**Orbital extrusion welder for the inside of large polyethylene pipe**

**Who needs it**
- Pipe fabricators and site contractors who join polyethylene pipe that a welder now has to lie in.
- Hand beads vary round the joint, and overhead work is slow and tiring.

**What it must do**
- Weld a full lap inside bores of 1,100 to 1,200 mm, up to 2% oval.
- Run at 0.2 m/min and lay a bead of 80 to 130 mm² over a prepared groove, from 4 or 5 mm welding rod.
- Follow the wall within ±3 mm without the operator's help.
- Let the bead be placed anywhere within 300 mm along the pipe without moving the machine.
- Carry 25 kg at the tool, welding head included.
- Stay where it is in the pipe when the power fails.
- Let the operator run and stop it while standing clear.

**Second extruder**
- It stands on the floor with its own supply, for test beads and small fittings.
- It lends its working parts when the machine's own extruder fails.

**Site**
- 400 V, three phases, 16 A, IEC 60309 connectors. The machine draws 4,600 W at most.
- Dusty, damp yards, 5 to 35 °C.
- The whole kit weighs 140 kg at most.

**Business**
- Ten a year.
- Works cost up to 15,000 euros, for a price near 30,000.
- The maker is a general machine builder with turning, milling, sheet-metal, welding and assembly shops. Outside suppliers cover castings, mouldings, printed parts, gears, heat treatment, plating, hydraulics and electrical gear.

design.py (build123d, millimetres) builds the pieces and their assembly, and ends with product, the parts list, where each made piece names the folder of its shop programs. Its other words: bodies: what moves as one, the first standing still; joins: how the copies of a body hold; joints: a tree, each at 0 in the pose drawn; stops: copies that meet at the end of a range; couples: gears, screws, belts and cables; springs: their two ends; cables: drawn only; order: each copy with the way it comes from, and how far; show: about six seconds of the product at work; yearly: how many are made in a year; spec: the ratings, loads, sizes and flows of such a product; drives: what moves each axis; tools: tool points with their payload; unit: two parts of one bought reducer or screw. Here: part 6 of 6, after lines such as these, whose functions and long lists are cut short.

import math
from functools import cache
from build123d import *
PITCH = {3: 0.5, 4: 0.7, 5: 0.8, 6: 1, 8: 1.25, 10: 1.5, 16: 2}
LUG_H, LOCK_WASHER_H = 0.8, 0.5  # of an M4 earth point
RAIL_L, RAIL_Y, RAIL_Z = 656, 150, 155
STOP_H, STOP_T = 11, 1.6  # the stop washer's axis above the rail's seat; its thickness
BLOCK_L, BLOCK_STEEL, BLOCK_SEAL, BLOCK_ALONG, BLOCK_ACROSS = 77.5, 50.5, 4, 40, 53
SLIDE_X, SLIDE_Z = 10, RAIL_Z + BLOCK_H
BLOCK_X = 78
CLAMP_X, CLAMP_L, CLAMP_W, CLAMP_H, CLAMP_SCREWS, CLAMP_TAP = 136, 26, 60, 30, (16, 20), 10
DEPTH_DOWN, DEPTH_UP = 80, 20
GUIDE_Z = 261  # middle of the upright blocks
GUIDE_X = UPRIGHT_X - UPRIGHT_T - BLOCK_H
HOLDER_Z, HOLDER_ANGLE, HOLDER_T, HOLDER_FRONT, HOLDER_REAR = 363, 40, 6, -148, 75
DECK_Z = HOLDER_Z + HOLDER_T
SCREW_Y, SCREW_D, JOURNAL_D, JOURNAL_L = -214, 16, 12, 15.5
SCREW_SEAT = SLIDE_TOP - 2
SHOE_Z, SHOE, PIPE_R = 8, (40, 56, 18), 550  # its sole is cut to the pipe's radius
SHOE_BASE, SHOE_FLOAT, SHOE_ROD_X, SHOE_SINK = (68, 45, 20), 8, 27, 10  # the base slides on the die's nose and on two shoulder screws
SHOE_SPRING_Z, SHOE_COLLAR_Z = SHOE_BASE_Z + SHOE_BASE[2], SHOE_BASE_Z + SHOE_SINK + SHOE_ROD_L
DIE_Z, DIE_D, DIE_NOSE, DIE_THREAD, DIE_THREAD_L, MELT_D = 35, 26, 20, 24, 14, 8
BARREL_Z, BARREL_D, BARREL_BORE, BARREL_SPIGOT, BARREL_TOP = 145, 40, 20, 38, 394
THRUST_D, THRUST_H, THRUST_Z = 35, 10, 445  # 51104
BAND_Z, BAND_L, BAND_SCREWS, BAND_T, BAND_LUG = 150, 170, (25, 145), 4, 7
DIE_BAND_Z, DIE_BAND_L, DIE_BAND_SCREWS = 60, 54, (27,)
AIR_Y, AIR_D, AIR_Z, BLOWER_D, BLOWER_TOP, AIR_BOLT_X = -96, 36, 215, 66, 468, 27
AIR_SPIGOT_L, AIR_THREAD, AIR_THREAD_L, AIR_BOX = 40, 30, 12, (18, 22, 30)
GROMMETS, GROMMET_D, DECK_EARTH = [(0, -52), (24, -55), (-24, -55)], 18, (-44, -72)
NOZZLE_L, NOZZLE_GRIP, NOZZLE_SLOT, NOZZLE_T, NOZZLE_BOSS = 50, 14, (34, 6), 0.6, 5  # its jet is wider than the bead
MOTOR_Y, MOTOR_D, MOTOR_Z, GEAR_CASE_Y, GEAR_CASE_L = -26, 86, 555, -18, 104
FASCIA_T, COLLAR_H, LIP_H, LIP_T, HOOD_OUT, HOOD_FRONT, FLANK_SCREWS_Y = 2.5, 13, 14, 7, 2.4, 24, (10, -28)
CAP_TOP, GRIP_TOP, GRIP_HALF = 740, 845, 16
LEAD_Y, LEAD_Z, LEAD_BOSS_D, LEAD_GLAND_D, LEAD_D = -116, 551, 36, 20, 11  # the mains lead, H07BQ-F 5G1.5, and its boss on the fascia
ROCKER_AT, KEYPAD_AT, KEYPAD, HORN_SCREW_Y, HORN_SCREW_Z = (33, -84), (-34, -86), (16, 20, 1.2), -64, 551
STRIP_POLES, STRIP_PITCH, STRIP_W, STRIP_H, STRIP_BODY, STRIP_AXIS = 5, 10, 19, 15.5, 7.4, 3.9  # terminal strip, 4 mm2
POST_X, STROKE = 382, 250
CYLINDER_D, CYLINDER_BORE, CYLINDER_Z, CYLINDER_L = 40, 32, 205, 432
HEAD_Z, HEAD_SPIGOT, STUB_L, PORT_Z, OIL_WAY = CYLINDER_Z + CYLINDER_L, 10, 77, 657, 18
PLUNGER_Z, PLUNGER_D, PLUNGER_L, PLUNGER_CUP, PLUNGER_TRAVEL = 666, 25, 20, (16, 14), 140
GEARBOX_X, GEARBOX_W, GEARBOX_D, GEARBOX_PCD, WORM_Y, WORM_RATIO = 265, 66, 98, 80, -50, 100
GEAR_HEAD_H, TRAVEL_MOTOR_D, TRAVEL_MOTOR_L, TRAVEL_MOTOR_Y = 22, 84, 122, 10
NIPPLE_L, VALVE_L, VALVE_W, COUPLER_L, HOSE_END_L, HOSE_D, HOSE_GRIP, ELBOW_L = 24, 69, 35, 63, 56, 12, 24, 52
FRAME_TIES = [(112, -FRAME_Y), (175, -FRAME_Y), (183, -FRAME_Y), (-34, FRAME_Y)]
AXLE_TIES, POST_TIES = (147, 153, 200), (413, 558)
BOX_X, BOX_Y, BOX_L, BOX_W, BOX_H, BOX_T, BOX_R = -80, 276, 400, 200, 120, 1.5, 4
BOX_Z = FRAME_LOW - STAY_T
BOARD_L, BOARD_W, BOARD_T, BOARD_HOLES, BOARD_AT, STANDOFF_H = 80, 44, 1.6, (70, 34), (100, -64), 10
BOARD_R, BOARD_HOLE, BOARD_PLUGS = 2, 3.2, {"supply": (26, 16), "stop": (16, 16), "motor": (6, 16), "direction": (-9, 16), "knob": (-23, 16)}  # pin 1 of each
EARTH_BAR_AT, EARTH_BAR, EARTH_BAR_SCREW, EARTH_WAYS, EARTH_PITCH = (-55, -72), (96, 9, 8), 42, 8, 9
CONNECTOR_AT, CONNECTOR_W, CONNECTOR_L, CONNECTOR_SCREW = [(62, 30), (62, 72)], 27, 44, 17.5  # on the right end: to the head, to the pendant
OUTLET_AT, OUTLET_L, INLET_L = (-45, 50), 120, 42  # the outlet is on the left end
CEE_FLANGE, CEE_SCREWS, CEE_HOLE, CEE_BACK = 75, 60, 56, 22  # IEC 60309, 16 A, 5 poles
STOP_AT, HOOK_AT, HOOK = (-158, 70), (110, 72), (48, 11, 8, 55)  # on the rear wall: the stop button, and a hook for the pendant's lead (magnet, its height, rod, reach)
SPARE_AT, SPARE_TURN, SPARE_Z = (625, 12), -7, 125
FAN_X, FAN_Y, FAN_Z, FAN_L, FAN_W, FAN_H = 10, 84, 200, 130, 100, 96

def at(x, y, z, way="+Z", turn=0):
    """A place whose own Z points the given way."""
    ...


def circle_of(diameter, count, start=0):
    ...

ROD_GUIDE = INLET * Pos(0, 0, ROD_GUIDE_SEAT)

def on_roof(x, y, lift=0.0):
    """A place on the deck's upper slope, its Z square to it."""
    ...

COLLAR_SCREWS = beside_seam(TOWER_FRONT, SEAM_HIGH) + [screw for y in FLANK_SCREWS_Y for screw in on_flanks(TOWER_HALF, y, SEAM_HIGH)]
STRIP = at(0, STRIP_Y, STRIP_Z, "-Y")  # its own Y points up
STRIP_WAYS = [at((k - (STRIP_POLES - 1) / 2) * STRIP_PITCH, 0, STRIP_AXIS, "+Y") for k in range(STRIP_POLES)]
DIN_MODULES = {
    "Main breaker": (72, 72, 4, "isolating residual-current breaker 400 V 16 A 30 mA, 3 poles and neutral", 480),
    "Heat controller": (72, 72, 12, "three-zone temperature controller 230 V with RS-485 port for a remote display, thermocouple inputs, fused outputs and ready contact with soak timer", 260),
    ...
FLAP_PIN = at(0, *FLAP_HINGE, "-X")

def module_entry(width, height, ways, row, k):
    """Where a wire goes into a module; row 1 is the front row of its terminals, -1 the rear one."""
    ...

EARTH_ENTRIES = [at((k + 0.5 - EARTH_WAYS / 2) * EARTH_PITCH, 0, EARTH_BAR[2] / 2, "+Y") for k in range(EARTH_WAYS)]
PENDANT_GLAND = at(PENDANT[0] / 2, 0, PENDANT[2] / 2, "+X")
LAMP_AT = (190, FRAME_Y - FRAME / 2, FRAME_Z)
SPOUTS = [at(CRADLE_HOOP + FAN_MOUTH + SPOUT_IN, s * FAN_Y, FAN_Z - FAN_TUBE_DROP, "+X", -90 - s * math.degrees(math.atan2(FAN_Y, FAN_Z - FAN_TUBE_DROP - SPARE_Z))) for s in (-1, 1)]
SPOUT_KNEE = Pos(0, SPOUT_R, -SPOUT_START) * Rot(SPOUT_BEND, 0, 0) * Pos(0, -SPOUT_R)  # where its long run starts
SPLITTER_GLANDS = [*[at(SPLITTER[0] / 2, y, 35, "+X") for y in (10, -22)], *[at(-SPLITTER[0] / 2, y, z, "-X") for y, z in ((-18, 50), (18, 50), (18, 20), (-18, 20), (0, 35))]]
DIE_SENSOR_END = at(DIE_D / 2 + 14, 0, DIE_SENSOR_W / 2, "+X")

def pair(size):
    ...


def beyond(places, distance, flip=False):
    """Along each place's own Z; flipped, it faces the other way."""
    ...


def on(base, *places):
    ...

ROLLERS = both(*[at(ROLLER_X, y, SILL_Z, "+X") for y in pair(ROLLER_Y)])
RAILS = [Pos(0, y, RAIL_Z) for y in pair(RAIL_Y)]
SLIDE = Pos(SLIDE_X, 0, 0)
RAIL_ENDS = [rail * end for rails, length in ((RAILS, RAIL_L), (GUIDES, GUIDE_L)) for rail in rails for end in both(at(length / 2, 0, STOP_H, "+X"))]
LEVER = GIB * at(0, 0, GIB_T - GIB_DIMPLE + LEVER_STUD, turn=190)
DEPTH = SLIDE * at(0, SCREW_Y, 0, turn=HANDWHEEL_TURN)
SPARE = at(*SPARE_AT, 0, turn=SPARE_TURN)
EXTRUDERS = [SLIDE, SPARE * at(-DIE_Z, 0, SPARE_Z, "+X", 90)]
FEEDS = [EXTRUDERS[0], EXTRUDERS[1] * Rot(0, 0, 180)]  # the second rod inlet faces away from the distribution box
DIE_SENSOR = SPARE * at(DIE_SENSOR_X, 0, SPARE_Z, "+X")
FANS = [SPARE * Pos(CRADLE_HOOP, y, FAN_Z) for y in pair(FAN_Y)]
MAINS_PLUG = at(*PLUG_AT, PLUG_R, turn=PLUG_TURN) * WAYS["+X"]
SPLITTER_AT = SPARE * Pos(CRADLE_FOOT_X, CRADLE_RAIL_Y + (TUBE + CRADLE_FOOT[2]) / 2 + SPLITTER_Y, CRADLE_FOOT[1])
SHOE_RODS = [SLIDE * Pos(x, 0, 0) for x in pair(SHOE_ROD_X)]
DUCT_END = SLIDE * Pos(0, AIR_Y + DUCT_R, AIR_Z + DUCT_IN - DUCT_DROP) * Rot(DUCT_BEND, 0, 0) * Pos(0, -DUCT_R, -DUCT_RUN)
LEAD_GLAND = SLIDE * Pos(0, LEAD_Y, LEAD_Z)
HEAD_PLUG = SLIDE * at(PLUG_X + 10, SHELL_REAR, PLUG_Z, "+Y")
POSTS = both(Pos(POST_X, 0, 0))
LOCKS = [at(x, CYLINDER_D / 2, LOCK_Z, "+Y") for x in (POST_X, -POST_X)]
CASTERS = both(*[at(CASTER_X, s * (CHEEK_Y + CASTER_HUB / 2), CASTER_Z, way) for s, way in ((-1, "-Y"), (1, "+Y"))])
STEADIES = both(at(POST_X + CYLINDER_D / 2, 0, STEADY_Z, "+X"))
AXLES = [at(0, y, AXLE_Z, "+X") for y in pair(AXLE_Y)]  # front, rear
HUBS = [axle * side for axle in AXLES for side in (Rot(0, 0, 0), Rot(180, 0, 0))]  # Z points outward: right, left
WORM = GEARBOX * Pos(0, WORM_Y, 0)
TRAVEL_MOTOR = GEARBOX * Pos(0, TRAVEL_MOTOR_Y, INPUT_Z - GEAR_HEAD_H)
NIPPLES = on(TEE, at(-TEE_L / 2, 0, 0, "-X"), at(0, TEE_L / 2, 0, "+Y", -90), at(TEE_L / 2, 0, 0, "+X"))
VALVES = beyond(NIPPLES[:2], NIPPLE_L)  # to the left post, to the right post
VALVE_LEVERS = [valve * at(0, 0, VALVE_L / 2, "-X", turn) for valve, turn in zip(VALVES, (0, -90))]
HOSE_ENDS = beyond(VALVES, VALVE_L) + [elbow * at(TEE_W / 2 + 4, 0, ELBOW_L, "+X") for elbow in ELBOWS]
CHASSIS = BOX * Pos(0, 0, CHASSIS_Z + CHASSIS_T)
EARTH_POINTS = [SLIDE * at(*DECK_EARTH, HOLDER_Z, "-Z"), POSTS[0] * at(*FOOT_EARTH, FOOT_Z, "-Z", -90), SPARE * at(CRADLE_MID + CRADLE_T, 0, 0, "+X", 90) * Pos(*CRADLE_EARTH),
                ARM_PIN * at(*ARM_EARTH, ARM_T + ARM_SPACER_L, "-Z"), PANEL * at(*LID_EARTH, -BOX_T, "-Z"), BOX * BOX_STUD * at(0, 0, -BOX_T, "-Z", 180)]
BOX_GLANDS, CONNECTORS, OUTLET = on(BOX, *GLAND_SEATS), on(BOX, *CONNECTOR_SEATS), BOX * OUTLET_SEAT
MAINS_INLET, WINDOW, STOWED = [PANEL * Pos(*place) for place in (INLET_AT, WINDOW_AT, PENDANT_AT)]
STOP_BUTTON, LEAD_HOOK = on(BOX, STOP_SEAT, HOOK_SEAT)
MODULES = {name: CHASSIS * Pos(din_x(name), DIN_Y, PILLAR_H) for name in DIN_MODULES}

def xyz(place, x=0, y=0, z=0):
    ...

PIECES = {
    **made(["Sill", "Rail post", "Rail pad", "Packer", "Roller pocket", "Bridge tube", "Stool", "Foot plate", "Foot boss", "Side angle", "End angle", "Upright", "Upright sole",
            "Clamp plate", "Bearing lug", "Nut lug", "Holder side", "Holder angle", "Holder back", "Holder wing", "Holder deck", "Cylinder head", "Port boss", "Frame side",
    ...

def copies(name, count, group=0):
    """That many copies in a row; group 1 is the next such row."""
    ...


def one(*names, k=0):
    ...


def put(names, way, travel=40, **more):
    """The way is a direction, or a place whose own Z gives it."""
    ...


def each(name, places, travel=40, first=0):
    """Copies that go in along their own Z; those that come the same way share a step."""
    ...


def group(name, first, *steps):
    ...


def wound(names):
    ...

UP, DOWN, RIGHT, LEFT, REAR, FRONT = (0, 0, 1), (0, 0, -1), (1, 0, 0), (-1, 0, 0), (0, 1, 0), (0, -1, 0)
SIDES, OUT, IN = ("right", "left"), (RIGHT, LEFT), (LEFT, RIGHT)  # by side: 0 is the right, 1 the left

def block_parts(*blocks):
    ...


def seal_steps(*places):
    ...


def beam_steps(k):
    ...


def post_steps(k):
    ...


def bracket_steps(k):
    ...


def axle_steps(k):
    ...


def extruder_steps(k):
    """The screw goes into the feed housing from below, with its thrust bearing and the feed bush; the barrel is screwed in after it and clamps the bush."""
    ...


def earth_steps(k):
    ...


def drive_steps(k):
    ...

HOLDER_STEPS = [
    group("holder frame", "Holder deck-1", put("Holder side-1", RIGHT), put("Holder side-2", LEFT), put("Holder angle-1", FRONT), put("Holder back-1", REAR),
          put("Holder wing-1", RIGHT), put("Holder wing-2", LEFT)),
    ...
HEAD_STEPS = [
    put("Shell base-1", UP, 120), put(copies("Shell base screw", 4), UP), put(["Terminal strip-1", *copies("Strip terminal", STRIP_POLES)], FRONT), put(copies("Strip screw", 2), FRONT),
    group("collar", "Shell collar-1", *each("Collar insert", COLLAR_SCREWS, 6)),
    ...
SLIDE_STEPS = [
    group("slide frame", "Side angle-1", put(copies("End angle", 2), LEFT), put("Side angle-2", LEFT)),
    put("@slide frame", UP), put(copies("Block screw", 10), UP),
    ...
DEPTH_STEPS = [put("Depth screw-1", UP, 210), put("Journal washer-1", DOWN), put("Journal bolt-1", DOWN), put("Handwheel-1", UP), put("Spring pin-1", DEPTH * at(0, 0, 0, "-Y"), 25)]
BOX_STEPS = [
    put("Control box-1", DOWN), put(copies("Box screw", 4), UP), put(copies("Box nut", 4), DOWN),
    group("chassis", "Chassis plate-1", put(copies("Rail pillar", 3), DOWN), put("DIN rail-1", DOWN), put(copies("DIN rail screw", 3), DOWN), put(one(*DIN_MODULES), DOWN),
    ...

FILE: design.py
OIL_STEPS = [
    group("manifold", "Tee-1", *seal_steps(0, 1, 2), *each("Nipple", NIPPLES), *seal_steps(3, 4, 5), *[put(one("Valve body", "Valve lever", k=k), VALVES[k]) for k in (0, 1)],
          *seal_steps(6, 7), *each("Hose end", HOSE_ENDS[:2]), put("Quick coupler-1", RIGHT)),
    put("@manifold", DOWN), put("Tee screw-1", FRONT), put("Hose clamp-1", DOWN), put(copies("Hose clamp screw", 2), DOWN),
]
GEARBOX_PARTS = one("Gearbox case", "Worm wheel", "Worm", "Worm cap") + copies("Worm wheel bearing", 2) + copies("Gearbox seal", 2) + copies("Worm bearing", 2)
UPPER_STEPS = [
    group("frame", "Frame side-1", put(copies("Frame end", 2), LEFT), put("Frame side-2", LEFT), put(copies("Box stay", 2), DOWN), put("Arm lug-1", LEFT), put("Tee hanger-1", DOWN),
          put("Weld pad-1", DOWN), put("Chain guard-1", RIGHT)),
    group("front axle", "Front axle-1", *axle_steps(0)),
    group("gearbox", GEARBOX_PARTS, put(one("Gear head", "Travel motor", "Travel motor shaft"), DOWN), put(copies("Motor screw", 3), UP, 20), put("Torque arm-1", RIGHT), put(copies("Arm screw", 4), RIGHT)),
    group("rear axle", "Rear axle-1", put("Gearbox key-1", UP), put("@gearbox", RIGHT, 210), put("Gearbox set screw-1", REAR), *axle_steps(1)),
    group("upper deck", "@frame", *earth_steps(3), *bracket_steps(0), *bracket_steps(1), put("@front axle", UP), put("@rear axle", UP, 240),
          put(copies("Frame sleeve", 8), DOWN, 30), put(copies("Pillow bolt", 8), DOWN, 65), put(copies("Pillow washer", 8), UP), put(copies("Pillow nut", 8), UP),
          put("Arm spacer-1", UP), put("Arm bolt-1", LEFT), put("Arm nut-1", RIGHT, 15), {"put": ["Chain-1"], "in_place": "opened"}, *BOX_STEPS, *OIL_STEPS,
          put(one("Lamp magnet", "Lamp neck", "Lamp head"), FRONT, 120)),
]
WHEEL_STEPS = [put(copies("Wheel key", 4), UP), *[put(one("Wheel tyre", "Wheel centre", k=k), HUBS[k], 80) for k in range(4)], *each("End disc", HUBS), *each("Wheel washer", HUBS), *each("Wheel screw", HUBS)]
TRAY_STEPS = [
    group("tray", "Pendant tray-1", put("Tray saddle-1", REAR)), put("U-bolt-1", REAR, 90), put("@tray", FRONT), put(copies("U-bolt nut", 2), FRONT),
    put(copies("Pot magnet", 3), FRONT), put(copies("Magnet nut", 3), REAR, 8),
]
ALONG = EXTRUDERS[1]
SPARE_STEPS = [
    group("cradle", "Cradle bulkhead-1", put(copies("Cradle front tube", 2), UP), put(copies("Cradle rear tube", 2), UP), put("Cradle front-1", DOWN, 180), put("Cradle hoop-1", ALONG),
          put(copies("Cradle foot", 2), UP, 70), put("Cradle pin-1", UP), *earth_steps(2), put("Distribution box-1", UP), put(copies("Distribution box screw", 2), DOWN)),
    *extruder_steps(1), drive_steps(1)[0], *[group(f"duct {k}", f"Blower duct-{k + 1}", wound([f"Duct lagging-{k + 1}"])) for k in (0, 1)],
    group("second extruder", "@cradle", put("@extruder 1", ALONG, 635), put(copies("Feed housing screw", 4, 1)[::2], ALONG * Rot(180, 0, 0), 230),
          {"put": copies("Feed housing screw", 4, 1)[1::2], "path": [list(Plane(ALONG).z_dir * -25), [0, 0, 100]]}, put("@drive 1", ALONG, 260), *drive_steps(1)[1],
          put("Rod guide-2", FEEDS[1] * ROD_GUIDE, 30), put("Die thermocouple-1", ALONG * Rot(180, 0, 0), 100), put("Heating jacket-1", UP, 140),
          *[put(f"@duct {k}", SPARE * SPOUTS[k] * SPOUT_KNEE, 170) for k in (0, 1)],
          *[put(one("Blower housing", "Blower grille", "Blower tube", "Blower cap", k=k), ALONG, 480) for k in (0, 1)],
          put(copies("Blower screw", 4), ALONG * Rot(180, 0, 0), 15), put(copies("Blower set screw", 2), UP, 10)),
    put("@second extruder", UP), put(one("Mains plug", "Plug shroud"), UP),
]
ORDER = [
    *beam_steps(0), *beam_steps(1), {"put": ["@beam 0", "@beam 1"]}, *earth_steps(1),
    *[put([f"Cross rail-{k + 1}", *block_parts(2 * k, 2 * k + 1)], UP) for k in (0, 1)], put(copies("Cross rail screw", 8), UP), *each("Stop washer", RAIL_ENDS[:4]), *each("Stop bolt", RAIL_ENDS[:4]),
    *SLIDE_STEPS, *HOLDER_STEPS, put("@holder", UP, 300), put(copies("Upright screw", 4), RIGHT), put(copies("Upright screw", 4, 1), LEFT), *HEAD_STEPS, *DEPTH_STEPS,
    *post_steps(0), *post_steps(1), *TRAY_STEPS, *UPPER_STEPS, put("@upper deck", UP, 260),
    put(copies("Stub bolt", 2), FRONT, 85), put(copies("Stub nut", 2), REAR), put(copies("Socket bolt", 2), RIGHT, 65), put(copies("Socket nut", 2), LEFT),
    *each("Steady nut", STEADIES), *each("Steady screw", STEADIES), *seal_steps(8, 9), *each("Hose end", HOSE_ENDS[2:], 15, 2),
    {"put": one("Left hose", "Right hose"), "in_place": "threaded"},  # each hose comes with its ends crimped on, and is bent into place as they are screwed in
    *WHEEL_STEPS,
    wound(copies("Frame wire tie", len(FRAME_TIES)) + copies("Axle wire tie", len(AXLE_TIES)) + copies("Cable tie", len(POST_TIES))), *SPARE_STEPS,
]


def members(steps):
    return [name for step in steps for name in (members(step["steps"]) if "group" in step else step["put"]) if name[0] != "@"]


def axle_body(k):
    return [*copies("Wheel key", 2, k), *one("Sprocket key", "Sprocket", "Sprocket set screw", k=k), *copies("Pillow set screw", 4, k),
            *[name for piece in ("Wheel tyre", "Wheel centre", "End disc", "Wheel washer", "Wheel screw", "Pillow inner ring") for name in copies(piece, 2, k)]]


# Later bodies take their copies from earlier ones.
BODIES = {
    "lower deck": members(ORDER),
    "slide": members(SLIDE_STEPS) + block_parts(*range(6)) + copies("Upright screw", 8),
    "holder": [name for name in members(HOLDER_STEPS + HEAD_STEPS) if name not in block_parts(4, 5)],
    "upper deck": members(UPPER_STEPS + TRAY_STEPS) + copies("Hose end", 4) + one("Left hose", "Right hose") + copies("Frame wire tie", len(FRAME_TIES))
    + [name for piece in ("Stop tube", "Gland", "Wiper", "Cylinder barrel", "Cylinder head", "Port boss", "Port elbow", "Loop handle", "Stub bolt", "Stub nut", "Socket bolt", "Socket nut",
                          "Steady screw", "Steady nut", "Cable tie", "Spring cap", "Cap O-ring", "Filling valve", "Cap pin") for name in copies(piece, 2)]
    + [name for piece in ("Half strap", "Strap bolt", "Strap nut") for name in copies(piece, 4)] + members(seal_steps(8, 9, 10, 11)),
    "shoe": one("Welding shoe", "Shoe base") + copies("Shoe bar", 2) + copies("Shoe disc spring", 4) + copies("Shoe screw", 4),
    **{f"{side} lock": one("Lock pin", "Lock pin handle", k=k) for k, side in enumerate(SIDES)},
    **{f"{side} plunger": one("Plunger", "Plunger O-ring", k=k) for k, side in enumerate(SIDES)},
    "flap": ["Window flap-1"],
    "clamp lever": ["Clamp lever-1"],
    "depth screw": members(DEPTH_STEPS) + ["Flange bearing ring-1"],
    "extruder screw": one("Extruder screw", "Rod knife", "Extruder key", "Thrust shaft washer", "Drive spindle"),
    "armature": ["Drive armature-1"],
    **{f"thrust cage {k + 1}": one("Thrust ball cage", k=k) for k in (0, 1)},
    "front axle": ["Front axle-1", *axle_body(0), *copies("Axle wire tie", len(AXLE_TIES))],
    "rear axle": one("Rear axle", "Gearbox key", "Worm wheel", "Gearbox set screw") + axle_body(1),
    "worm": one("Worm", "Travel motor shaft"),
    "left valve": ["Valve lever-1"],
    "right valve": ["Valve lever-2"],
    **{f"roller {k + 1}": one("Roller tread", "Roller centre", k=k) for k in range(4)},
    **{f"transport wheel {k + 1}": one("Transport tread", "Transport centre", k=k) for k in range(4)},
}
BODY_OF = {name: body for body, names in BODIES.items() for name in names}


def joined(how, first, *others):
    return [[first, other, how] for other in others]


def side_joins(k):
    sill, back, shelf, socket, head, barrel = one("Sill", "Bracket back", "Bracket shelf", "Post socket", "Cylinder head", "Cylinder barrel", k=k)
    pairs = zip(copies("Rail post", 2, k) + copies("Packer", 2, k), copies("Rail pad", 2, k) + copies("Roller pocket", 2, k))
    return [
        *[join for first, second in pairs for join in joined("weld", first, sill, second)],
        *[join for stool in copies("Stool", 2, k) for join in joined("weld", stool, *copies("Bridge tube", 2, k))],
        [*one("Foot plate", "Foot boss", k=k), "weld"], [*one("Upright", "Upright sole", k=k), "weld"], [*one("Gland", "Wiper", k=k), "press"],
        *joined("weld", f"Side angle-{k + 1}", *copies("End angle", 2)),
        *joined("weld", f"Holder side-{k + 1}", "Holder deck-1", "Holder angle-1", "Holder back-1", f"Holder wing-{k + 1}"),
        *joined("weld", head, barrel, f"Port boss-{k + 1}"),
        [*one("Gland", "Stop tube", k=k), "press"], [f"Cap pin-{k + 1}", head, "press"], [f"Gib pin-{k + 1}", "Rail clamp-1", "press"],
        [*one("Rod knife", "Extruder screw", k=k), "press"], [*one("Bush pin", "Feed housing", k=k), "press"],
        [f"Half strap-{2 * k + 1}", f"Loop handle-{k + 1}", "weld"],
        *joined("weld", f"Frame side-{k + 1}", *copies("Frame end", 2)), ["Frame end-2", f"Box stay-{k + 1}", "weld"],
        *joined("weld", f"Cradle front tube-{k + 1}", "Cradle front-1", "Cradle bulkhead-1"),
        *joined("weld", f"Cradle rear tube-{k + 1}", "Cradle bulkhead-1", "Cradle hoop-1", f"Cradle foot-{k + 1}"),
        *joined("weld", back, shelf, socket),
        *[join for cheek in copies("Bracket cheek", 2, k) for join in joined("weld", cheek, back, shelf, socket, f"Bracket tie-{k + 1}")],
    ]


JOINS = [  # weld beads aren't drawn
    *side_joins(0), *side_joins(1),
    *joined("weld", "Holder deck-1", "Holder angle-1", "Holder back-1"), *joined("weld", "Frame end-1", "Tee hanger-1", "Weld pad-1"),
    ["Frame side-1", "Arm lug-1", "weld"], ["Frame side-2", "Chain guard-1", "weld"], ["Pendant tray-1", "Tray saddle-1", "weld"],
    *joined("press", "Shell collar-1", *copies("Collar insert", len(COLLAR_SCREWS))),  # melted in with a hot tip
    ["Spring pin-1", "Handwheel-1", "press"], ["Band heater-1", "Extruder barrel-1", "clamp"], ["Die heater-1", "Die-1", "clamp"], ["Die thermocouple-1", "Die-2", "clamp"],
    *joined("crimp", "Left hose-1", "Hose end-1", "Hose end-4"), *joined("crimp", "Right hose-1", "Hose end-2", "Hose end-3"), *joined("crimp", "Lamp neck-1", "Lamp magnet-1", "Lamp head-1"),
    ["Heater switch-1", "Fascia-1", "snap"], ["Blower keypad-1", "Fascia-1", "glue"], ["Lamp magnet-1", "Frame end-2", "magnet"], ["Lead hook-1", "Control box-1", "magnet"],
    *joined("magnet", "Box lid-1", *copies("Pendant magnet", 2)), *joined("glue", "Pendant case-1", *copies("Pendant magnet", 2)),
    ["Heating jacket-1", "Extruder barrel-2", "snap"],  # it is sprung over the barrel and laced shut; the laces aren't drawn
    *joined("snap", "DIN rail-1", *one(*DIN_MODULES)), *joined("glue", "Control box-1", *copies("Cable clip", 2)), ["Cradle front tube-1", "Cradle pin-1", "weld"],
    *[[name, "Frame end-1" if y < 0 else "Frame end-2", "tie"] for name, (_, y) in zip(copies("Frame wire tie", len(FRAME_TIES)), FRAME_TIES)],
    *joined("tie", "Front axle-1", *copies("Axle wire tie", len(AXLE_TIES))), *joined("tie", "Cylinder barrel-2", *copies("Cable tie", len(POST_TIES))),
]


def joint(name, kind, base, place, moves=None, **more):
    """Along the place's own Z."""
    return {"name": name, "type": kind, "on": base, "moves": moves or name, "at": xyz(place), "axis": [round(v, 3) for v in Plane(place).z_dir], **more}


SLIDE_RIGHT = RAIL_L / 2 - SLIDE_X - CLAMP_X - CLAMP_L / 2
SLIDE_LEFT = BLOCK_X + BLOCK_L / 2 - SLIDE_X - RAIL_L / 2
DRIVE_RATIO, BRACING_BAR, LOCK_OUT = 48, 15, 50

JOINTS = [
    joint("lift", "slide", "lower deck", POSTS[0] * Pos(0, 0, CYLINDER_Z), "upper deck", range=[0, STROKE], after={"right valve": 90, "right lock": LOCK_OUT, "left lock": LOCK_OUT}),
    *[joint(f"{side} lock", "slide", "lower deck", place, range=[0, LOCK_OUT], loose=True) for side, place in zip(SIDES, LOCKS)],
    *[joint(f"{side} plunger", "slide", "upper deck", post * Pos(0, 0, PLUNGER_Z), range=[0, PLUNGER_TRAVEL], holds_by="load") for side, post in zip(SIDES, POSTS)],
    joint("travel", "hinge", "upper deck", AXLES[1], "rear axle"),
    joint("front axle", "hinge", "upper deck", AXLES[0]),
    joint("worm", "hinge", "upper deck", WORM),
    joint("cross slide", "slide", "lower deck", RAILS[0] * at(SLIDE_X, 0, STOP_H, "+X"), "slide", range=[SLIDE_LEFT, SLIDE_RIGHT], after={"clamp": 90}, holds_by=["Clamp gib-1", "Cross rail-1"]),
    joint("clamp", "screw", "slide", LEVER, "clamp lever", range=[0, 90], pitch=PITCH[8]),  # a quarter turn frees the rail; nothing keeps the lever from being screwed right out
    joint("handwheel", "hinge", "slide", DEPTH * Pos(0, 0, SCREW_SEAT), "depth screw", range=[-360 * DEPTH_UP / PITCH[SCREW_D], 360 * DEPTH_DOWN / PITCH[SCREW_D]]),
    # The wall of a pipe falls away between the rollers, so the shoe goes below their plane.
    joint("depth", "slide", "slide", SLIDE * Pos(GUIDE_X, 0, GUIDE_Z), "holder", range=[-DEPTH_DOWN, DEPTH_UP]),
    # The handwheel sets the shoe down until it stands in the middle of its float; it then follows the wall 4 mm either way.
    joint("shoe", "slide", "holder", SLIDE * Pos(0, 0, DIE_Z), range=[0, SHOE_FLOAT], holds_by="load"),
    joint("extruder", "hinge", "holder", SLIDE * Pos(0, 0, THRUST_Z), "extruder screw"),
    *[joint(f"thrust cage {k + 1}", "hinge", body, EXTRUDERS[k] * Pos(0, 0, THRUST_Z + THRUST_H / 2)) for k, body in enumerate(("holder", "lower deck"))],
    joint("armature", "hinge", "holder", SLIDE * Pos(0, MOTOR_Y, MOTOR_Z)),
    *[joint(name, "hinge", "upper deck", place, range=[90 * k - 90, 90 * k], holds_by=one("Valve lever", "Valve body", k=k)) for k, (name, place) in enumerate(zip(("left valve", "right valve"), VALVE_LEVERS))],
    joint("flap", "hinge", "upper deck", WINDOW * FLAP_PIN, range=[0, 180], holds_by=one("Window flap", "Window frame")),
    *[joint(f"roller {k + 1}", "hinge", "lower deck", place) for k, place in enumerate(ROLLERS)],
    *[joint(f"transport wheel {k + 1}", "hinge", "upper deck", place) for k, place in enumerate(CASTERS)],
]


WIRE_LEAD, WIRE_BEND, MAINS_WIRE = 13, 9, 3
HOT_CORE, HOT_LEAD, SENSOR_LEAD = 4, 6.5, 2  # in the head: one double-insulated silicone core of 1.5 mm2, a silicone lead 3G0.75, a thermocouple pair
MAINS_LANE, SIGNAL_LANE = (BOX_Y + 30, BOX_Z - 33), (BOX_Y + 20, BOX_Z - 17)  # y and z; the 24 V wires run nearer to the chassis than the mains wires


def cable(d, finish, start, *points, end):
    """Start and end are (body, place), and it runs along each place's Z; between them, (body, x, y, z)."""
    way = [(start[0], start[1].position), *[(body, Vector(*point)) for body, *point in points], (end[0], end[1].position)]
    heads = [Plane(start[1]).z_dir, *[((b - a).normalized() + (c - b).normalized()).normalized() for (_, a), (_, b), (_, c) in zip(way, way[1:], way[2:])], -Plane(end[1]).z_dir]
    return {"d": d, "finish": finish, "through": [[body, [round(v, 1) for v in point], [round(v, 2) for v in head]] for (body, point), head in zip(way, heads)]}


def run(body, *points):
    return [(body, *point) for point in points]


def terminal(name, row, k):
    return MODULES[name] * module_entry(*DIN_MODULES[name][:3], row, k)

def terminals(name, row, *ways):
    return [terminal(name, row, k) for k in ways]


def wire(d, finish, start, end):
    """Inside the control box: it leaves each end, goes to the chassis, and runs along it, in front of the board and under the rail."""
    y, z = MAINS_LANE if d == MAINS_WIRE else SIGNAL_LANE

    def leaves(place):
        out = (place * Pos(0, 0, WIRE_LEAD)).position
        return [place.position, out, *[Vector(out.X, out.Y, z)] * (out.Z < MAINS_LANE[1] - WIRE_BEND), *[Vector(out.X, y, z)] * (out.Y > y + 2 * WIRE_BEND)]
    way = leaves(start) + leaves(end)[::-1]
    way = [b for a, b in zip([None, *way], way) if a is None or (b - a).length > 1]
    through = []
    for a, b in zip(way, way[1:]):
        head, ease = (b - a).normalized(), min(WIRE_BEND, 0.45 * (b - a).length)
        through += [(a + head * ease * (a is not way[0]), head), (b - head * ease * (b is not way[-1]), head)]
    return {"d": d, "finish": finish, "through": [[DECK, [round(v, 1) for v in point], [round(v, 2) for v in head]] for point, head in through]}


def wires(colours, starts, ends, d=MAINS_WIRE):
    return [wire(d, *way) for way in zip(colours, starts, ends)]


def poles(place, count=2, pitch=3):
    return [place * Pos((k - (count - 1) / 2) * pitch, 0, 0) for k in range(count)]


def board_ends(name, count):
    """The screw terminals take their wires from the front, the signal plugs from above."""
    x, y = BOARD_PLUGS[name]
    return [BOARD * (at(x - 5.08 * k, y, 4, "+Y") if count == 2 else Pos(x - 2.5 * k, y, 4)) for k in range(count)]


def coil(centre, radius, turns, rise):
    return [(centre[0] + (radius - 9 * (k // 6 % 3)) * math.sin(k * math.pi / 3), centre[1] + (radius - 9 * (k // 6 % 3)) * math.cos(k * math.pi / 3), centre[2] + rise * k / 6)
            for k in range(6 * turns)]


DECK, HEAD, FLOOR = "upper deck", "holder", "lower deck"
RUBBER, PALE, BROWN, RED, NEUTRAL, EARTH = "black rubber", "#9a9c9b plastic", "#6b4226 plastic", "#c0281e plastic", "#2a62b8 plastic", "#8fb31d plastic"
BOARD = CHASSIS * Pos(*BOARD_AT, STANDOFF_H + BOARD_T)
GLAND_ENDS = beyond(BOX_GLANDS, -8, True)  # lamp, frame's earth, lower deck's earth, travel motor
OUTLET_ENDS, INLET_ENDS = [[place * at(x, y, -CEE_BACK, "-Z") for x, y in circle_of(22, 5)] for place in (OUTLET, MAINS_INLET)]  # three phases, neutral, earth
HEAD_ENDS = [CONNECTORS[0] * at(x, y, 0, "-Z") for y in (-6, -2, 2, 6) for x in (-6, -2, 2, 6)]
PENDANT_ENDS = [CONNECTORS[1] * at(x, y, 0, "-Z") for y in (-6, -2, 2, 6) for x in (-6, -3, 0, 3, 6)]
STOP_ENDS = poles(STOP_BUTTON * at(0, 0, -40, "-Z"), 2, 10)
BAR_ENDS = on(CHASSIS * Pos(*EARTH_BAR_AT), *EARTH_ENTRIES)
LUG_ENDS = [place * at(11, 0, LOCK_WASHER_H + 2.5, "+X") for place in EARTH_POINTS]
SPLITTER_ENDS = on(SPLITTER_AT, *SPLITTER_GLANDS)
LEAD_END, HEAD_PLUG_END, ROCKER_END = LEAD_GLAND * at(0, 0, -8, "-Z"), HEAD_PLUG * Rot(180, 0, 0), SLIDE * on_roof(*ROCKER_AT, FASCIA_T - 14) * Rot(180, 0, 0)
STRIP_IN, STRIP_OUT = [beyond(on(SLIDE * STRIP, *STRIP_WAYS), s * (STRIP_W / 2 - 2), s < 0) for s in (1, -1)]  # drive's phase, band heater's phase, earth, neutral, air heater's phase
AIR_TERMINALS = SLIDE * Pos(AIR_D / 2 + 7, AIR_Y, DECK_Z - AIR_SPIGOT_L - 4)
BAND_TERMINALS, DIE_TERMINALS = SLIDE * at(0, -BARREL_D / 2 - 16, BAND_Z + BAND_L - 16, "-Y"), SLIDE * at(0, -DIE_D / 2 - 16, DIE_BAND_Z + DIE_BAND_L - 16, "-Y")
PHASES, MAINS, DIRECT = (BROWN, BROWN, BROWN, NEUTRAL), (BROWN, NEUTRAL), (RED, NEUTRAL)


def in_head(*points):
    """X counts from the tool's axis."""
    return [(HEAD, SLIDE_X + x, y, z) for x, y, z in points]


def through_grommet(k, x, y):
    return in_head(*[(GROMMETS[k][0] + x, GROMMETS[k][1] + y, z) for z in (DECK_Z + 30, HOLDER_Z - 8)])


def round_left(z, radius):
    """From the head connector round the feed housing, on the side away from the rod guide."""
    return in_head(*[(*Vector(radius, 0).rotate(Axis.Z, turn).to_tuple()[:2], z - drop) for turn, drop in ((95, 0), (135, 10), (180, 24), (215, 38))])


def hank(hook, radius, turns, pitch):
    """Loops that hang side by side on a hook."""
    return run(DECK, *[xyz(hook, radius * math.cos(a), radius * (1 - math.sin(a)) - pitch, HOOK[1] + pitch * (0.5 + a / math.tau)) for a in (k * math.pi / 4 for k in range(8 * turns - 1))])


def on_cradle(*points):
    return run(FLOOR, *[xyz(SPARE, *point) for point in points])


# Supply rails
#   400 V 3~ 16 A: mains inlet > main breaker > contactor > extruder outlet > black lead, 5G1.5 > terminal strip in the head. Each phase feeds one 230 V load:
#     air heater (10 A) by the air relay and the switch on the head; band heater (3.5 A) by the barrel relay; extruder drive (4.8 A) by the extruder controller.
#     The die heater (0.9 A) hangs on the second phase, by a fused output of the heat controller and the grey lead.
#   230 V, ahead of the contactor: power supply, heat controller and, by its fused output and the grey lead, the blower (0.5 A), which so runs on and cools the heater after a stop.
#   24 V 4.2 A: power supply > work lamp (0.2 A) and safety relay, whose two contacts feed the contactor's coil (0.3 A with the relay) and the drive board (3.1 A at most): 3.6 A in all.
#   Second extruder, 400 V 3~ 16 A, 5G1.5: mains plug > distribution box > drive and jacket (8.3 A) on one phase, and a blower (7 A) on each of the others.
#     The blowers' air heats its bare die; the box frees the drive only when jacket and die have been over 200 C for five minutes, and trips it at 5 A.
# Travel motor: drive board > black lead along the box. Its bridge holds the current to 3.1 A, at a start and a reversal too, which is 118 N m at the axle.
#   After 3 s at that limit the board's timer opens its contact in the stop circuit, which is shut when the board has no supply.
#   The pendant's selector and knob carry signals only; at "off", or unplugged, the bridge brakes, and the worm holds.
# Extruder drive: its trigger is locked on. The extruder controller starts it only from the pendant's button, at the speed of the pendant's knob (50 to 350 rpm),
#   and only while the heat controller's ready contact is shut: barrel and die have been over 200 C for five minutes. The button lights up then.
# Thermocouples of barrel, die and air: head connector > grey lead > heat controller; they are read and set on the pendant's display.
# Emergency stops of box and pendant, in series with the drive board's timer contact > safety relay; only the start button sets that again. The shut valves keep the posts braced.
# Earth: inlet > earth bar on the chassis > lid, box, upper frame, lower deck, both connectors and the outlet.
#   The grey lead earths the head connector and the blower, the black one the holder; the lead of each heater has an earth core.
# Posts: oil from a hand pump on the quick coupler, its relief set to 30 bar; one valve and one hose each. They are braced at 15 bar, with the plungers 55 mm up.
# Every wire in the box, 24 V and signal too, is insulated for 450/750 V.
# A lead of several cores is one cable, and wires to the lid are drawn without the loop that lets it open
CABLES = [
    # The extruder's lead: a hank on the left post, a loop hung on the rear tube, and slack for slide and lift.
    cable(LEAD_D, RUBBER, (DECK, OUTLET * Pos(0, 0, OUTLET_L - 25)),
          *run(DECK, (-410, 321, 736), (-452, 295, 695), (-425, 235, 648), (-400, 240, 590), (-490, 265, 520), (-540, 170, 520), (-480, 90, 545), (-395, -27, 590), (-402, -24, 480), (-408, -22, 360),
               (-378, -42, 318), (-352, -26, 365), (-360, -24, 480), (-352, -20, 600), (-290, 60, 640), (-215, 140, 720), (-160, 160, 778), (-90, 215, 800), (-34, 234, 806), (25, 200, 803), (56, 132, 772)),
          (HEAD, 8, 84, 722), (HEAD, -48, 86, 686),
          *run(DECK, (-50, 150, 766), (-42, 205, 812), (10, 205, 826), (85, 163, 828), (157, 141, 796), (208, 90, 738), (232, 30, 685)),
          *run(HEAD, (185, -56, 665), (85, -112, 660), (18, LEAD_Y, 640)), end=(HEAD, LEAD_GLAND * Pos(0, 0, -8))),
    cable(9, PALE, (DECK, CONNECTORS[0] * Pos(0, 0, CONNECTOR_L - 6)), *run(DECK, (182, 214, 756), (210, 250, 756), (208, 290, 785), (205, 282, 840), (200, 225, 880), (171, 160, 872), (136, 134, 821)),
          *run(HEAD, (100, 122, 720), (108, 130, 590), (84, 134, 535), (58, 130, 590), (40, 114, 615)), end=(HEAD, HEAD_PLUG * at(0, -36, 42, "-Y"))),
    cable(8, RUBBER, (DECK, BOX_GLANDS[3] * Pos(0, 0, -8)),
          *run(DECK, (-318, 211, 736), (-338, 185, 732), (-305, 166, 728), (-194, 169, 723), (20, 169, 723), (95, 148, 705), (153, 105, 665), (195, 100, 590), (250, 165, 575), (GEARBOX_X, 184, 612)),
          end=(DECK, TRAVEL_MOTOR * at(0, 0, 10 - TRAVEL_MOTOR_L, "-Z"))),
    # The pendant's lead, 5 m: a loop round the right post, and a hank on the hook behind the box, which is taken off for work.
    cable(9, PALE, (DECK, CONNECTORS[1] * Pos(0, 0, CONNECTOR_L - 6)),
          *run(DECK, (182, 214, 714), (212, 190, 680), (216, 135, 620), (265, 40, 480), (314, -50, 450), (380, -60, 440), (430, 10, 440), (400, 80, 470), (330, 180, 510), (230, 330, 530)),
          *hank(LEAD_HOOK, 140, 4, 9), *run(DECK, (170, 420, 520), (225, 385, 600), (195, 334, 636)), end=(DECK, STOWED * PENDANT_GLAND)),
    cable(5, RUBBER, (DECK, BOX_GLANDS[0] * Pos(0, 0, -8)), *run(DECK, (155, 266, 761), (186, 238, 768)), end=(DECK, Pos(*LAMP_AT) * at(0, -28, -15, "-Z"))),
    cable(5, EARTH, (DECK, BOX_GLANDS[1] * Pos(0, 0, -8)), *run(DECK, (160, 301, 761), (240, 268, 784), (300, 250, 785), (314, 215, 787), (313, 135, 802)), end=(DECK, LUG_ENDS[3] * Pos(0, 0, 3))),
    cable(5, RUBBER, (DECK, BOX_GLANDS[2] * Pos(0, 0, -8)), *run(DECK, (160, 301, 721), (215, 270, 640), (290, 170, 480), (335, 110, 330)),
          *run(FLOOR, (300, 130, 260), (330, 150, 400), (365, 120, 330), (357, 92, 185)), end=(FLOOR, LUG_ENDS[1] * Pos(0, 0, 3))),
    # Inside the head: the black lead's five cores go to the terminal strip, and single cores go on from there.
    *[cable(MAINS_WIRE, finish, (HEAD, start), end=(HEAD, end)) for finish, start, end in zip((BROWN, BROWN, EARTH, NEUTRAL, BROWN), poles(LEAD_END, STRIP_POLES, 2), STRIP_IN)],
    *[cable(HOT_CORE, finish, (HEAD, STRIP_OUT[pole]), *in_head((x, -76, z), (42 + 2 * s, -79, 500), (41, -78 + s, 520)), end=(HEAD, ROCKER_END * Pos(3, 4 * s)))
      for finish, pole, x, z, s in ((BROWN, 4, 30, 484, -1), (NEUTRAL, 3, 27, 479, 1))],
    *[cable(HOT_CORE, finish, (HEAD, ROCKER_END * Pos(-3, 4 * s)), *in_head((31, -85 - 3 * s, 512), (36, -83 - 3 * s, 482), (33, -62 - 3 * s, 456)), *through_grommet(1, 2.2, -2.2 * s),
            *in_head((27 + s, -78, 345 + 2 * s)), end=(HEAD, AIR_TERMINALS * Pos(3, -3 * s))) for finish, s in ((BROWN, -1), (NEUTRAL, 1))],
    cable(HOT_CORE, EARTH, (HEAD, STRIP_OUT[2]), *in_head((18, -57, 455)), *through_grommet(1, -2.2, -2.2), *in_head((22, -76, 345)), end=(HEAD, AIR_TERMINALS * Pos(-2, -3))),
    *[cable(HOT_CORE, finish, (HEAD, STRIP_OUT[pole]), *in_head((x, y - 52, 450)), *through_grommet(0, x, y), *in_head((x, y - 54, 325)), end=(HEAD, BAND_TERMINALS * Pos(5 * pole - 10, 0)))
      for finish, pole, x, y in ((BROWN, 1, -2.2, 2.2), (EARTH, 2, 2.2, -2.2), (NEUTRAL, 3, 2.2, 2.2))],
    cable(MAINS_WIRE, EARTH, (HEAD, STRIP_OUT[2]), *in_head((-2.2, -54.2, 450)), *through_grommet(0, -2.2, -2.2), *in_head((-6, -65, 344), (-16, -72, 352)), end=(HEAD, LUG_ENDS[0])),
    *[cable(HOT_CORE, finish, (HEAD, STRIP_OUT[pole]), *in_head((x, -64, z), (-38, -48 + 3 * s, 494), (-47, -34 + 3 * s, 520), (-49, -27 + 3 * s, 552)),
            end=(HEAD, SLIDE * at(-MOTOR_D / 2, MOTOR_Y + 3 * s, 575, "-X"))) for finish, pole, x, z, s in ((BROWN, 0, -28, 484, -1), (NEUTRAL, 3, -14, 478, 1))],
    cable(2, PALE, (HEAD, SLIDE * on_roof(*KEYPAD_AT, FASCIA_T) * Rot(180, 0, 0)), *in_head((-30, -82, 535), (-22, -100, 495)), end=(HEAD, SLIDE * Pos(-16, AIR_Y - 12, BLOWER_TOP))),
    # From the head connector: blower, die heater, and the thermocouples of die, barrel and air.
    cable(HOT_LEAD, RUBBER, (HEAD, HEAD_PLUG_END * Pos(0, 5)), *round_left(508, 48), end=(HEAD, SLIDE * at(0, AIR_Y, 450, turn=125) * at(BLOWER_D / 2, 0, 0, "+X"))),
    cable(HOT_LEAD, RUBBER, (HEAD, HEAD_PLUG_END * Pos(0, -5)), *round_left(490, 48), *through_grommet(2, -2, 0), *in_head((-22, -56, 280), (-4, -58, 130)), end=(HEAD, DIE_TERMINALS * Pos(-3, 0))),
    cable(SENSOR_LEAD, BROWN, (HEAD, HEAD_PLUG_END), *round_left(499, 48), *through_grommet(2, 3.5, -1.5), *in_head((-16, -56, 280), (3, -52, 130)), end=(HEAD, DIE_TERMINALS * Pos(4, 0))),
    cable(SENSOR_LEAD, BROWN, (HEAD, HEAD_PLUG_END * Pos(-3, 0)), *round_left(499, 51), *through_grommet(2, 3.5, 1.5), end=(HEAD, BAND_TERMINALS * Pos(-8, 6))),
    cable(SENSOR_LEAD, BROWN, (HEAD, HEAD_PLUG_END * Pos(3, 0)), *round_left(499, 45), *in_head((-16, -42, 445), (10, -45, 425)), *through_grommet(1, -2.2, 2.2), *in_head((21, -74, 340)),
          end=(HEAD, AIR_TERMINALS * Pos(-3, 5))),
    # Inside the control box: mains
    *wires(PHASES, INLET_ENDS, terminals("Main breaker", -1, 0, 1, 2, 3)),
    *wires(PHASES, terminals("Main breaker", 1, 0, 1, 2, 3), terminals("Contactor", 1, 0, 1, 2, 3)),
    *wires(PHASES, terminals("Contactor", -1, 0, 1, 2, 3), [terminal("Air relay", -1, 0), terminal("Barrel relay", -1, 0), terminal("Extruder controller", -1, 0), OUTLET_ENDS[3]]),
    *wires(PHASES, [terminal("Air relay", 1, 0), terminal("Barrel relay", 1, 0), terminal("Extruder controller", -1, 4)], OUTLET_ENDS),
    *wires(MAINS, terminals("Contactor", -1, 1, 3), [terminal("Heat controller", -1, 2), terminal("Extruder controller", -1, 2)]),
    *wires(MAINS, terminals("Main breaker", 1, 2, 3), terminals("Heat controller", -1, 0, 1)),
    *wires(MAINS, terminals("Heat controller", -1, 0, 1), terminals("Power supply", -1, 0, 1)),
    *wires(PHASES[1:], terminals("Heat controller", -1, 3, 4, 5), HEAD_ENDS),  # die heater, blower, neutral
    *wires([EARTH] * EARTH_WAYS, [INLET_ENDS[4], OUTLET_ENDS[4], *LUG_ENDS[4:], *GLAND_ENDS[1:3], HEAD_ENDS[3], PENDANT_ENDS[-1]], BAR_ENDS),
    # 24 V and signals
    *wires(DIRECT, terminals("Power supply", 1, 0, 1), terminals("Safety relay", 1, 0, 1), 2),
    *wires(DIRECT, terminals("Power supply", 1, 4, 5), poles(GLAND_ENDS[0]), 2),
    *wires([RED] * 4, [terminal("Safety relay", -1, 0), board_ends("stop", 2)[1], STOP_ENDS[1], PENDANT_ENDS[1]],
           [board_ends("stop", 2)[0], STOP_ENDS[0], PENDANT_ENDS[0], terminal("Safety relay", -1, 1)], 2),
    *wires([RED], terminals("Safety relay", -1, 2), PENDANT_ENDS[2:], 2),  # the start button
    *wires([RED] * 2, terminals("Power supply", 1, 2, 2), terminals("Safety relay", 1, 3, 4), 2),  # plus to its two contacts, which close from the front row to the rear one
    *wires(DIRECT, [terminal("Safety relay", -1, 4), terminal("Power supply", 1, 1)], terminals("Contactor", -1, 4, 5), 2),
    *wires(DIRECT, [terminal("Safety relay", -1, 3), terminal("Power supply", 1, 3)], board_ends("supply", 2), 2),
    *wires(DIRECT, board_ends("motor", 2), poles(GLAND_ENDS[3]), 2),
    *wires([PALE] * 6, board_ends("direction", 3) + board_ends("knob", 3), PENDANT_ENDS[3:], 1.5),
    *wires([PALE] * 3, terminals("Extruder controller", 1, 0, 1, 2), PENDANT_ENDS[9:], 1.5),  # common, start with the ready lamp, stop
    *wires([PALE] * 3, terminals("Extruder controller", 1, 6, 7, 8), PENDANT_ENDS[12:], 1.5),  # the extruder's knob
    *wires([PALE] * 4, terminals("Heat controller", -1, 8, 9, 10, 11), PENDANT_ENDS[15:], 1.5),  # the display's supply and its RS-485 pair
    *wires([PALE] * 2, terminals("Heat controller", 1, 10, 11), terminals("Extruder controller", 1, 4, 5), 1.5),  # ready contact
    *[way for k, name in enumerate(("Air relay", "Barrel relay")) for way in wires(DIRECT, terminals("Heat controller", 1, 2 * k + 6, 2 * k + 7), [terminal(name, row, 1) for row in (-1, 1)], 1.5)],
    *wires([BROWN] * 3, terminals("Heat controller", 1, 0, 2, 4), HEAD_ENDS[4:], 2),  # one thermocouple pair each
    # The second extruder's cord, coiled on the floor, and the leads from its distribution box; those of the blowers are of silicone, and lie in a hank over the guards.
    cable(LEAD_D, "#55575a plastic", (FLOOR, MAINS_PLUG * at(0, 0, 25, "-Z")),
          *run(FLOOR, (1180, -472, 32), (1110, -448, 14), *reversed(coil((1046, -562, 5.5), 128, 5, 7)[1:]), (1030, -425, 6), (986, -363, 6), (1000, -290, 6), (1064, -262, 6), (1237, -303, 6),
               (1297, -262, 6), (1290, -200, 12)), *on_cradle((662, -60, 8), (646, 10, 8), (642, 80, 25), (610, 122, 70), (580, 164, 89)), end=(FLOOR, SPLITTER_ENDS[0])),
    cable(8, RUBBER, (FLOOR, SPLITTER_ENDS[1]), *on_cradle((572, 135, 91), (615, 118, 102), (730, 90, 112), (845, 55, 134), (858, 12, 143)), end=(FLOOR, ALONG * at(0, 18, GRIP_TOP + 4))),
    cable(7, RUBBER, (FLOOR, SPLITTER_ENDS[2]), *on_cradle((375, 140, 106), (280, 115, 116)), end=(FLOOR, SPARE * at(255, 63, SPARE_Z, "+Y"))),
    cable(3, BROWN, (FLOOR, SPLITTER_ENDS[6]), *on_cradle((370, 158, 88), (300, 100, 40), (200, 78, 30), (105, 76, 36), (78, 30, 55)), end=(FLOOR, DIE_SENSOR * DIE_SENSOR_END)),
    cable(5, EARTH, (FLOOR, SPLITTER_ENDS[5]), *on_cradle((378, 138, 74), (352, 90, 62), (342, 10, 60)), end=(FLOOR, LUG_ENDS[2] * Pos(0, 0, 3))),
    *[cable(9, "#3a3b3d rubber", (FLOOR, fan * at(FAN_X - FAN_L / 2 + 2, 0, FAN_H / 2 - 6)),
            *on_cradle((520, y, 275), (430, -y / 2, 262), (385, -150, 232), (350, -110, 244), (370, 20, 250), (430, 70, 245), (425, -60, 246), (405, -165, 220), (365, -150, 232), (362, -60, 256),
                       (358, 90, 248), (345, 165, 185), (350, 176, 125 - 30 * k)), end=(FLOOR, SPLITTER_ENDS[3 + k]))
      for k, (fan, y) in enumerate(zip(FANS, pair(FAN_Y)))],
]

product = {
    "name": "Orbital extrusion welding robot for polyethylene pipe",
    "yearly": 10,
    "pieces": PIECES,
    "bodies": {body: [name for name in BODY_OF if BODY_OF[name] == body] for body in BODIES},
    "joins": JOINS,
    "joints": JOINTS,
    "stops": [
        {"joint": "lift", "at": 0, "between": ["Seal retainer-1", "Cylinder head-1"]},
        {"joint": "lift", "at": STROKE, "between": ["Piston-1", "Stop tube-1"]},
        {"joint": "cross slide", "at": SLIDE_RIGHT, "between": ["Rail clamp-1", "Stop washer-1"]},
        {"joint": "cross slide", "at": SLIDE_LEFT, "between": ["Block seals-1", "Stop washer-2"]},
        {"joint": "depth", "at": DEPTH_UP, "between": ["Block seals-5", "Stop washer-5"]},
        {"joint": "depth", "at": -DEPTH_DOWN, "between": ["Block seals-5", "Stop washer-6"]},
        {"joint": "shoe", "at": 0, "between": ["Shoe base-1", "Shoulder screw-1"]},
        {"joint": "shoe", "at": SHOE_FLOAT, "between": ["Shoe base-1", "Die-1"]},
        {"joint": "flap", "at": 180, "between": ["Window flap-1", "Box lid-1"]},
        *[{"joint": f"{side} plunger", "at": travel, "between": one("Plunger", stop, k=k)} for k, side in enumerate(SIDES) for travel, stop in ((0, "Cylinder head"), (PLUNGER_TRAVEL, "Spring cap"))],
    ],
    "springs": [
        *[{"copy": f"Shoe spring-{k + 1}", "from": ["shoe", xyz(rod, z=SHOE_SPRING_Z)], "to": ["holder", xyz(rod, z=SHOE_COLLAR_Z)]} for k, rod in enumerate(SHOE_RODS)],
    ],
    "couples": [
        {"follows": "front axle", "drive": "travel", "between": ["Sprocket-1", "Sprocket-2"], "belt": "Chain-1"},
        {"follows": "worm", "drive": "travel", "ratio": WORM_RATIO, "between": ["Worm-1", "Worm wheel-1"], "unit": True},
        {"follows": "armature", "drive": "extruder", "ratio": -DRIVE_RATIO, "between": ["Drive armature-1", "Drive spindle-1"], "unit": True},
        {"follows": "depth", "drive": "handwheel", "ratio": -PITCH[SCREW_D] / 360, "between": ["Depth nut-1", "Depth screw-1"]},
    ],
    "drives": [
        {"joint": "travel", "by": ["Gear head-1", "Travel motor shaft-1"], "rated": 80, "peak": 120, "speed": 7.5},  # the worm gearbox sets the rating, the board's current limit the peak
        {"joint": "lift", "by": ["Piston rod-1", "Cylinder barrel-1"], "rated": 2400, "peak": 4800, "speed": 10},  # both posts at 15 and at 30 bar, from a hand pump that isn't drawn; they sink by weight
        {"joint": "extruder", "by": ["Drive field-1", "Drive armature-1"], "rated": 16, "peak": 40, "speed": 2100},
    ],
    "tools": [{"on": "Welding shoe-1", "at": xyz(SLIDE, z=SHOE_Z), "payload_kg": 11}],  # with the 14 kg head, 25 kg on the holder
    "cables": CABLES,
    "order": ORDER,
    "show": [
        {"move": {"right lock": LOCK_OUT, "left lock": LOCK_OUT, "right valve": 90}, "seconds": 0.4},
        {"move": {"lift": 180}, "seconds": 1.3},
        {"move": {"right plunger": 55, "left plunger": 55}, "seconds": 0.2},
        {"move": {"left valve": -90, "right valve": 0}, "seconds": 0.3},
        {"move": {"clamp": 90, "handwheel": -1440}, "seconds": 0.6},
        {"move": {"cross slide": -90}, "seconds": 1},
        {"move": {"clamp": 0}, "seconds": 0.3},
        {"move": {"handwheel": 1440}, "seconds": 0.8},
        {"move": {"handwheel": 2160, "shoe": 4}, "seconds": 0.3},
        {"move": {"travel": 180, "extruder": 1440, **{f"roller {k + 1}": -450 if k > 1 else 450 for k in range(4)}}, "seconds": 3, "steady": True},
    ],
    "spec": {
        "grams": 118000,  # an estimate: 98 kg for the robot and 20 kg for the second extruder in its cradle
        "volts": 400,
        "watts": 4600,
        "hot": {"Band heater-1": 230, "Die heater-1": 230, "Air heater-1": 300},
        "flows": [
            {"of": "air", "bar": 0.03, "in": xyz(SLIDE, 0, AIR_Y, BLOWER_TOP - 4), "out": xyz(DUCT_END, z=3 - NOZZLE_L), "bore": 5},
            *[{"of": "hydraulic oil", "bar": BRACING_BAR, "in": xyz(NIPPLES[2], z=NIPPLE_L + COUPLER_L - 10), "out": xyz(post, z=HEAD_Z), "open": {name: turn}, "shut": {name: turn - 90}, "bore": 5}
              for name, post, turn in (("left valve", POSTS[1], 0), ("right valve", POSTS[0], 90))],
        ],
    },
}
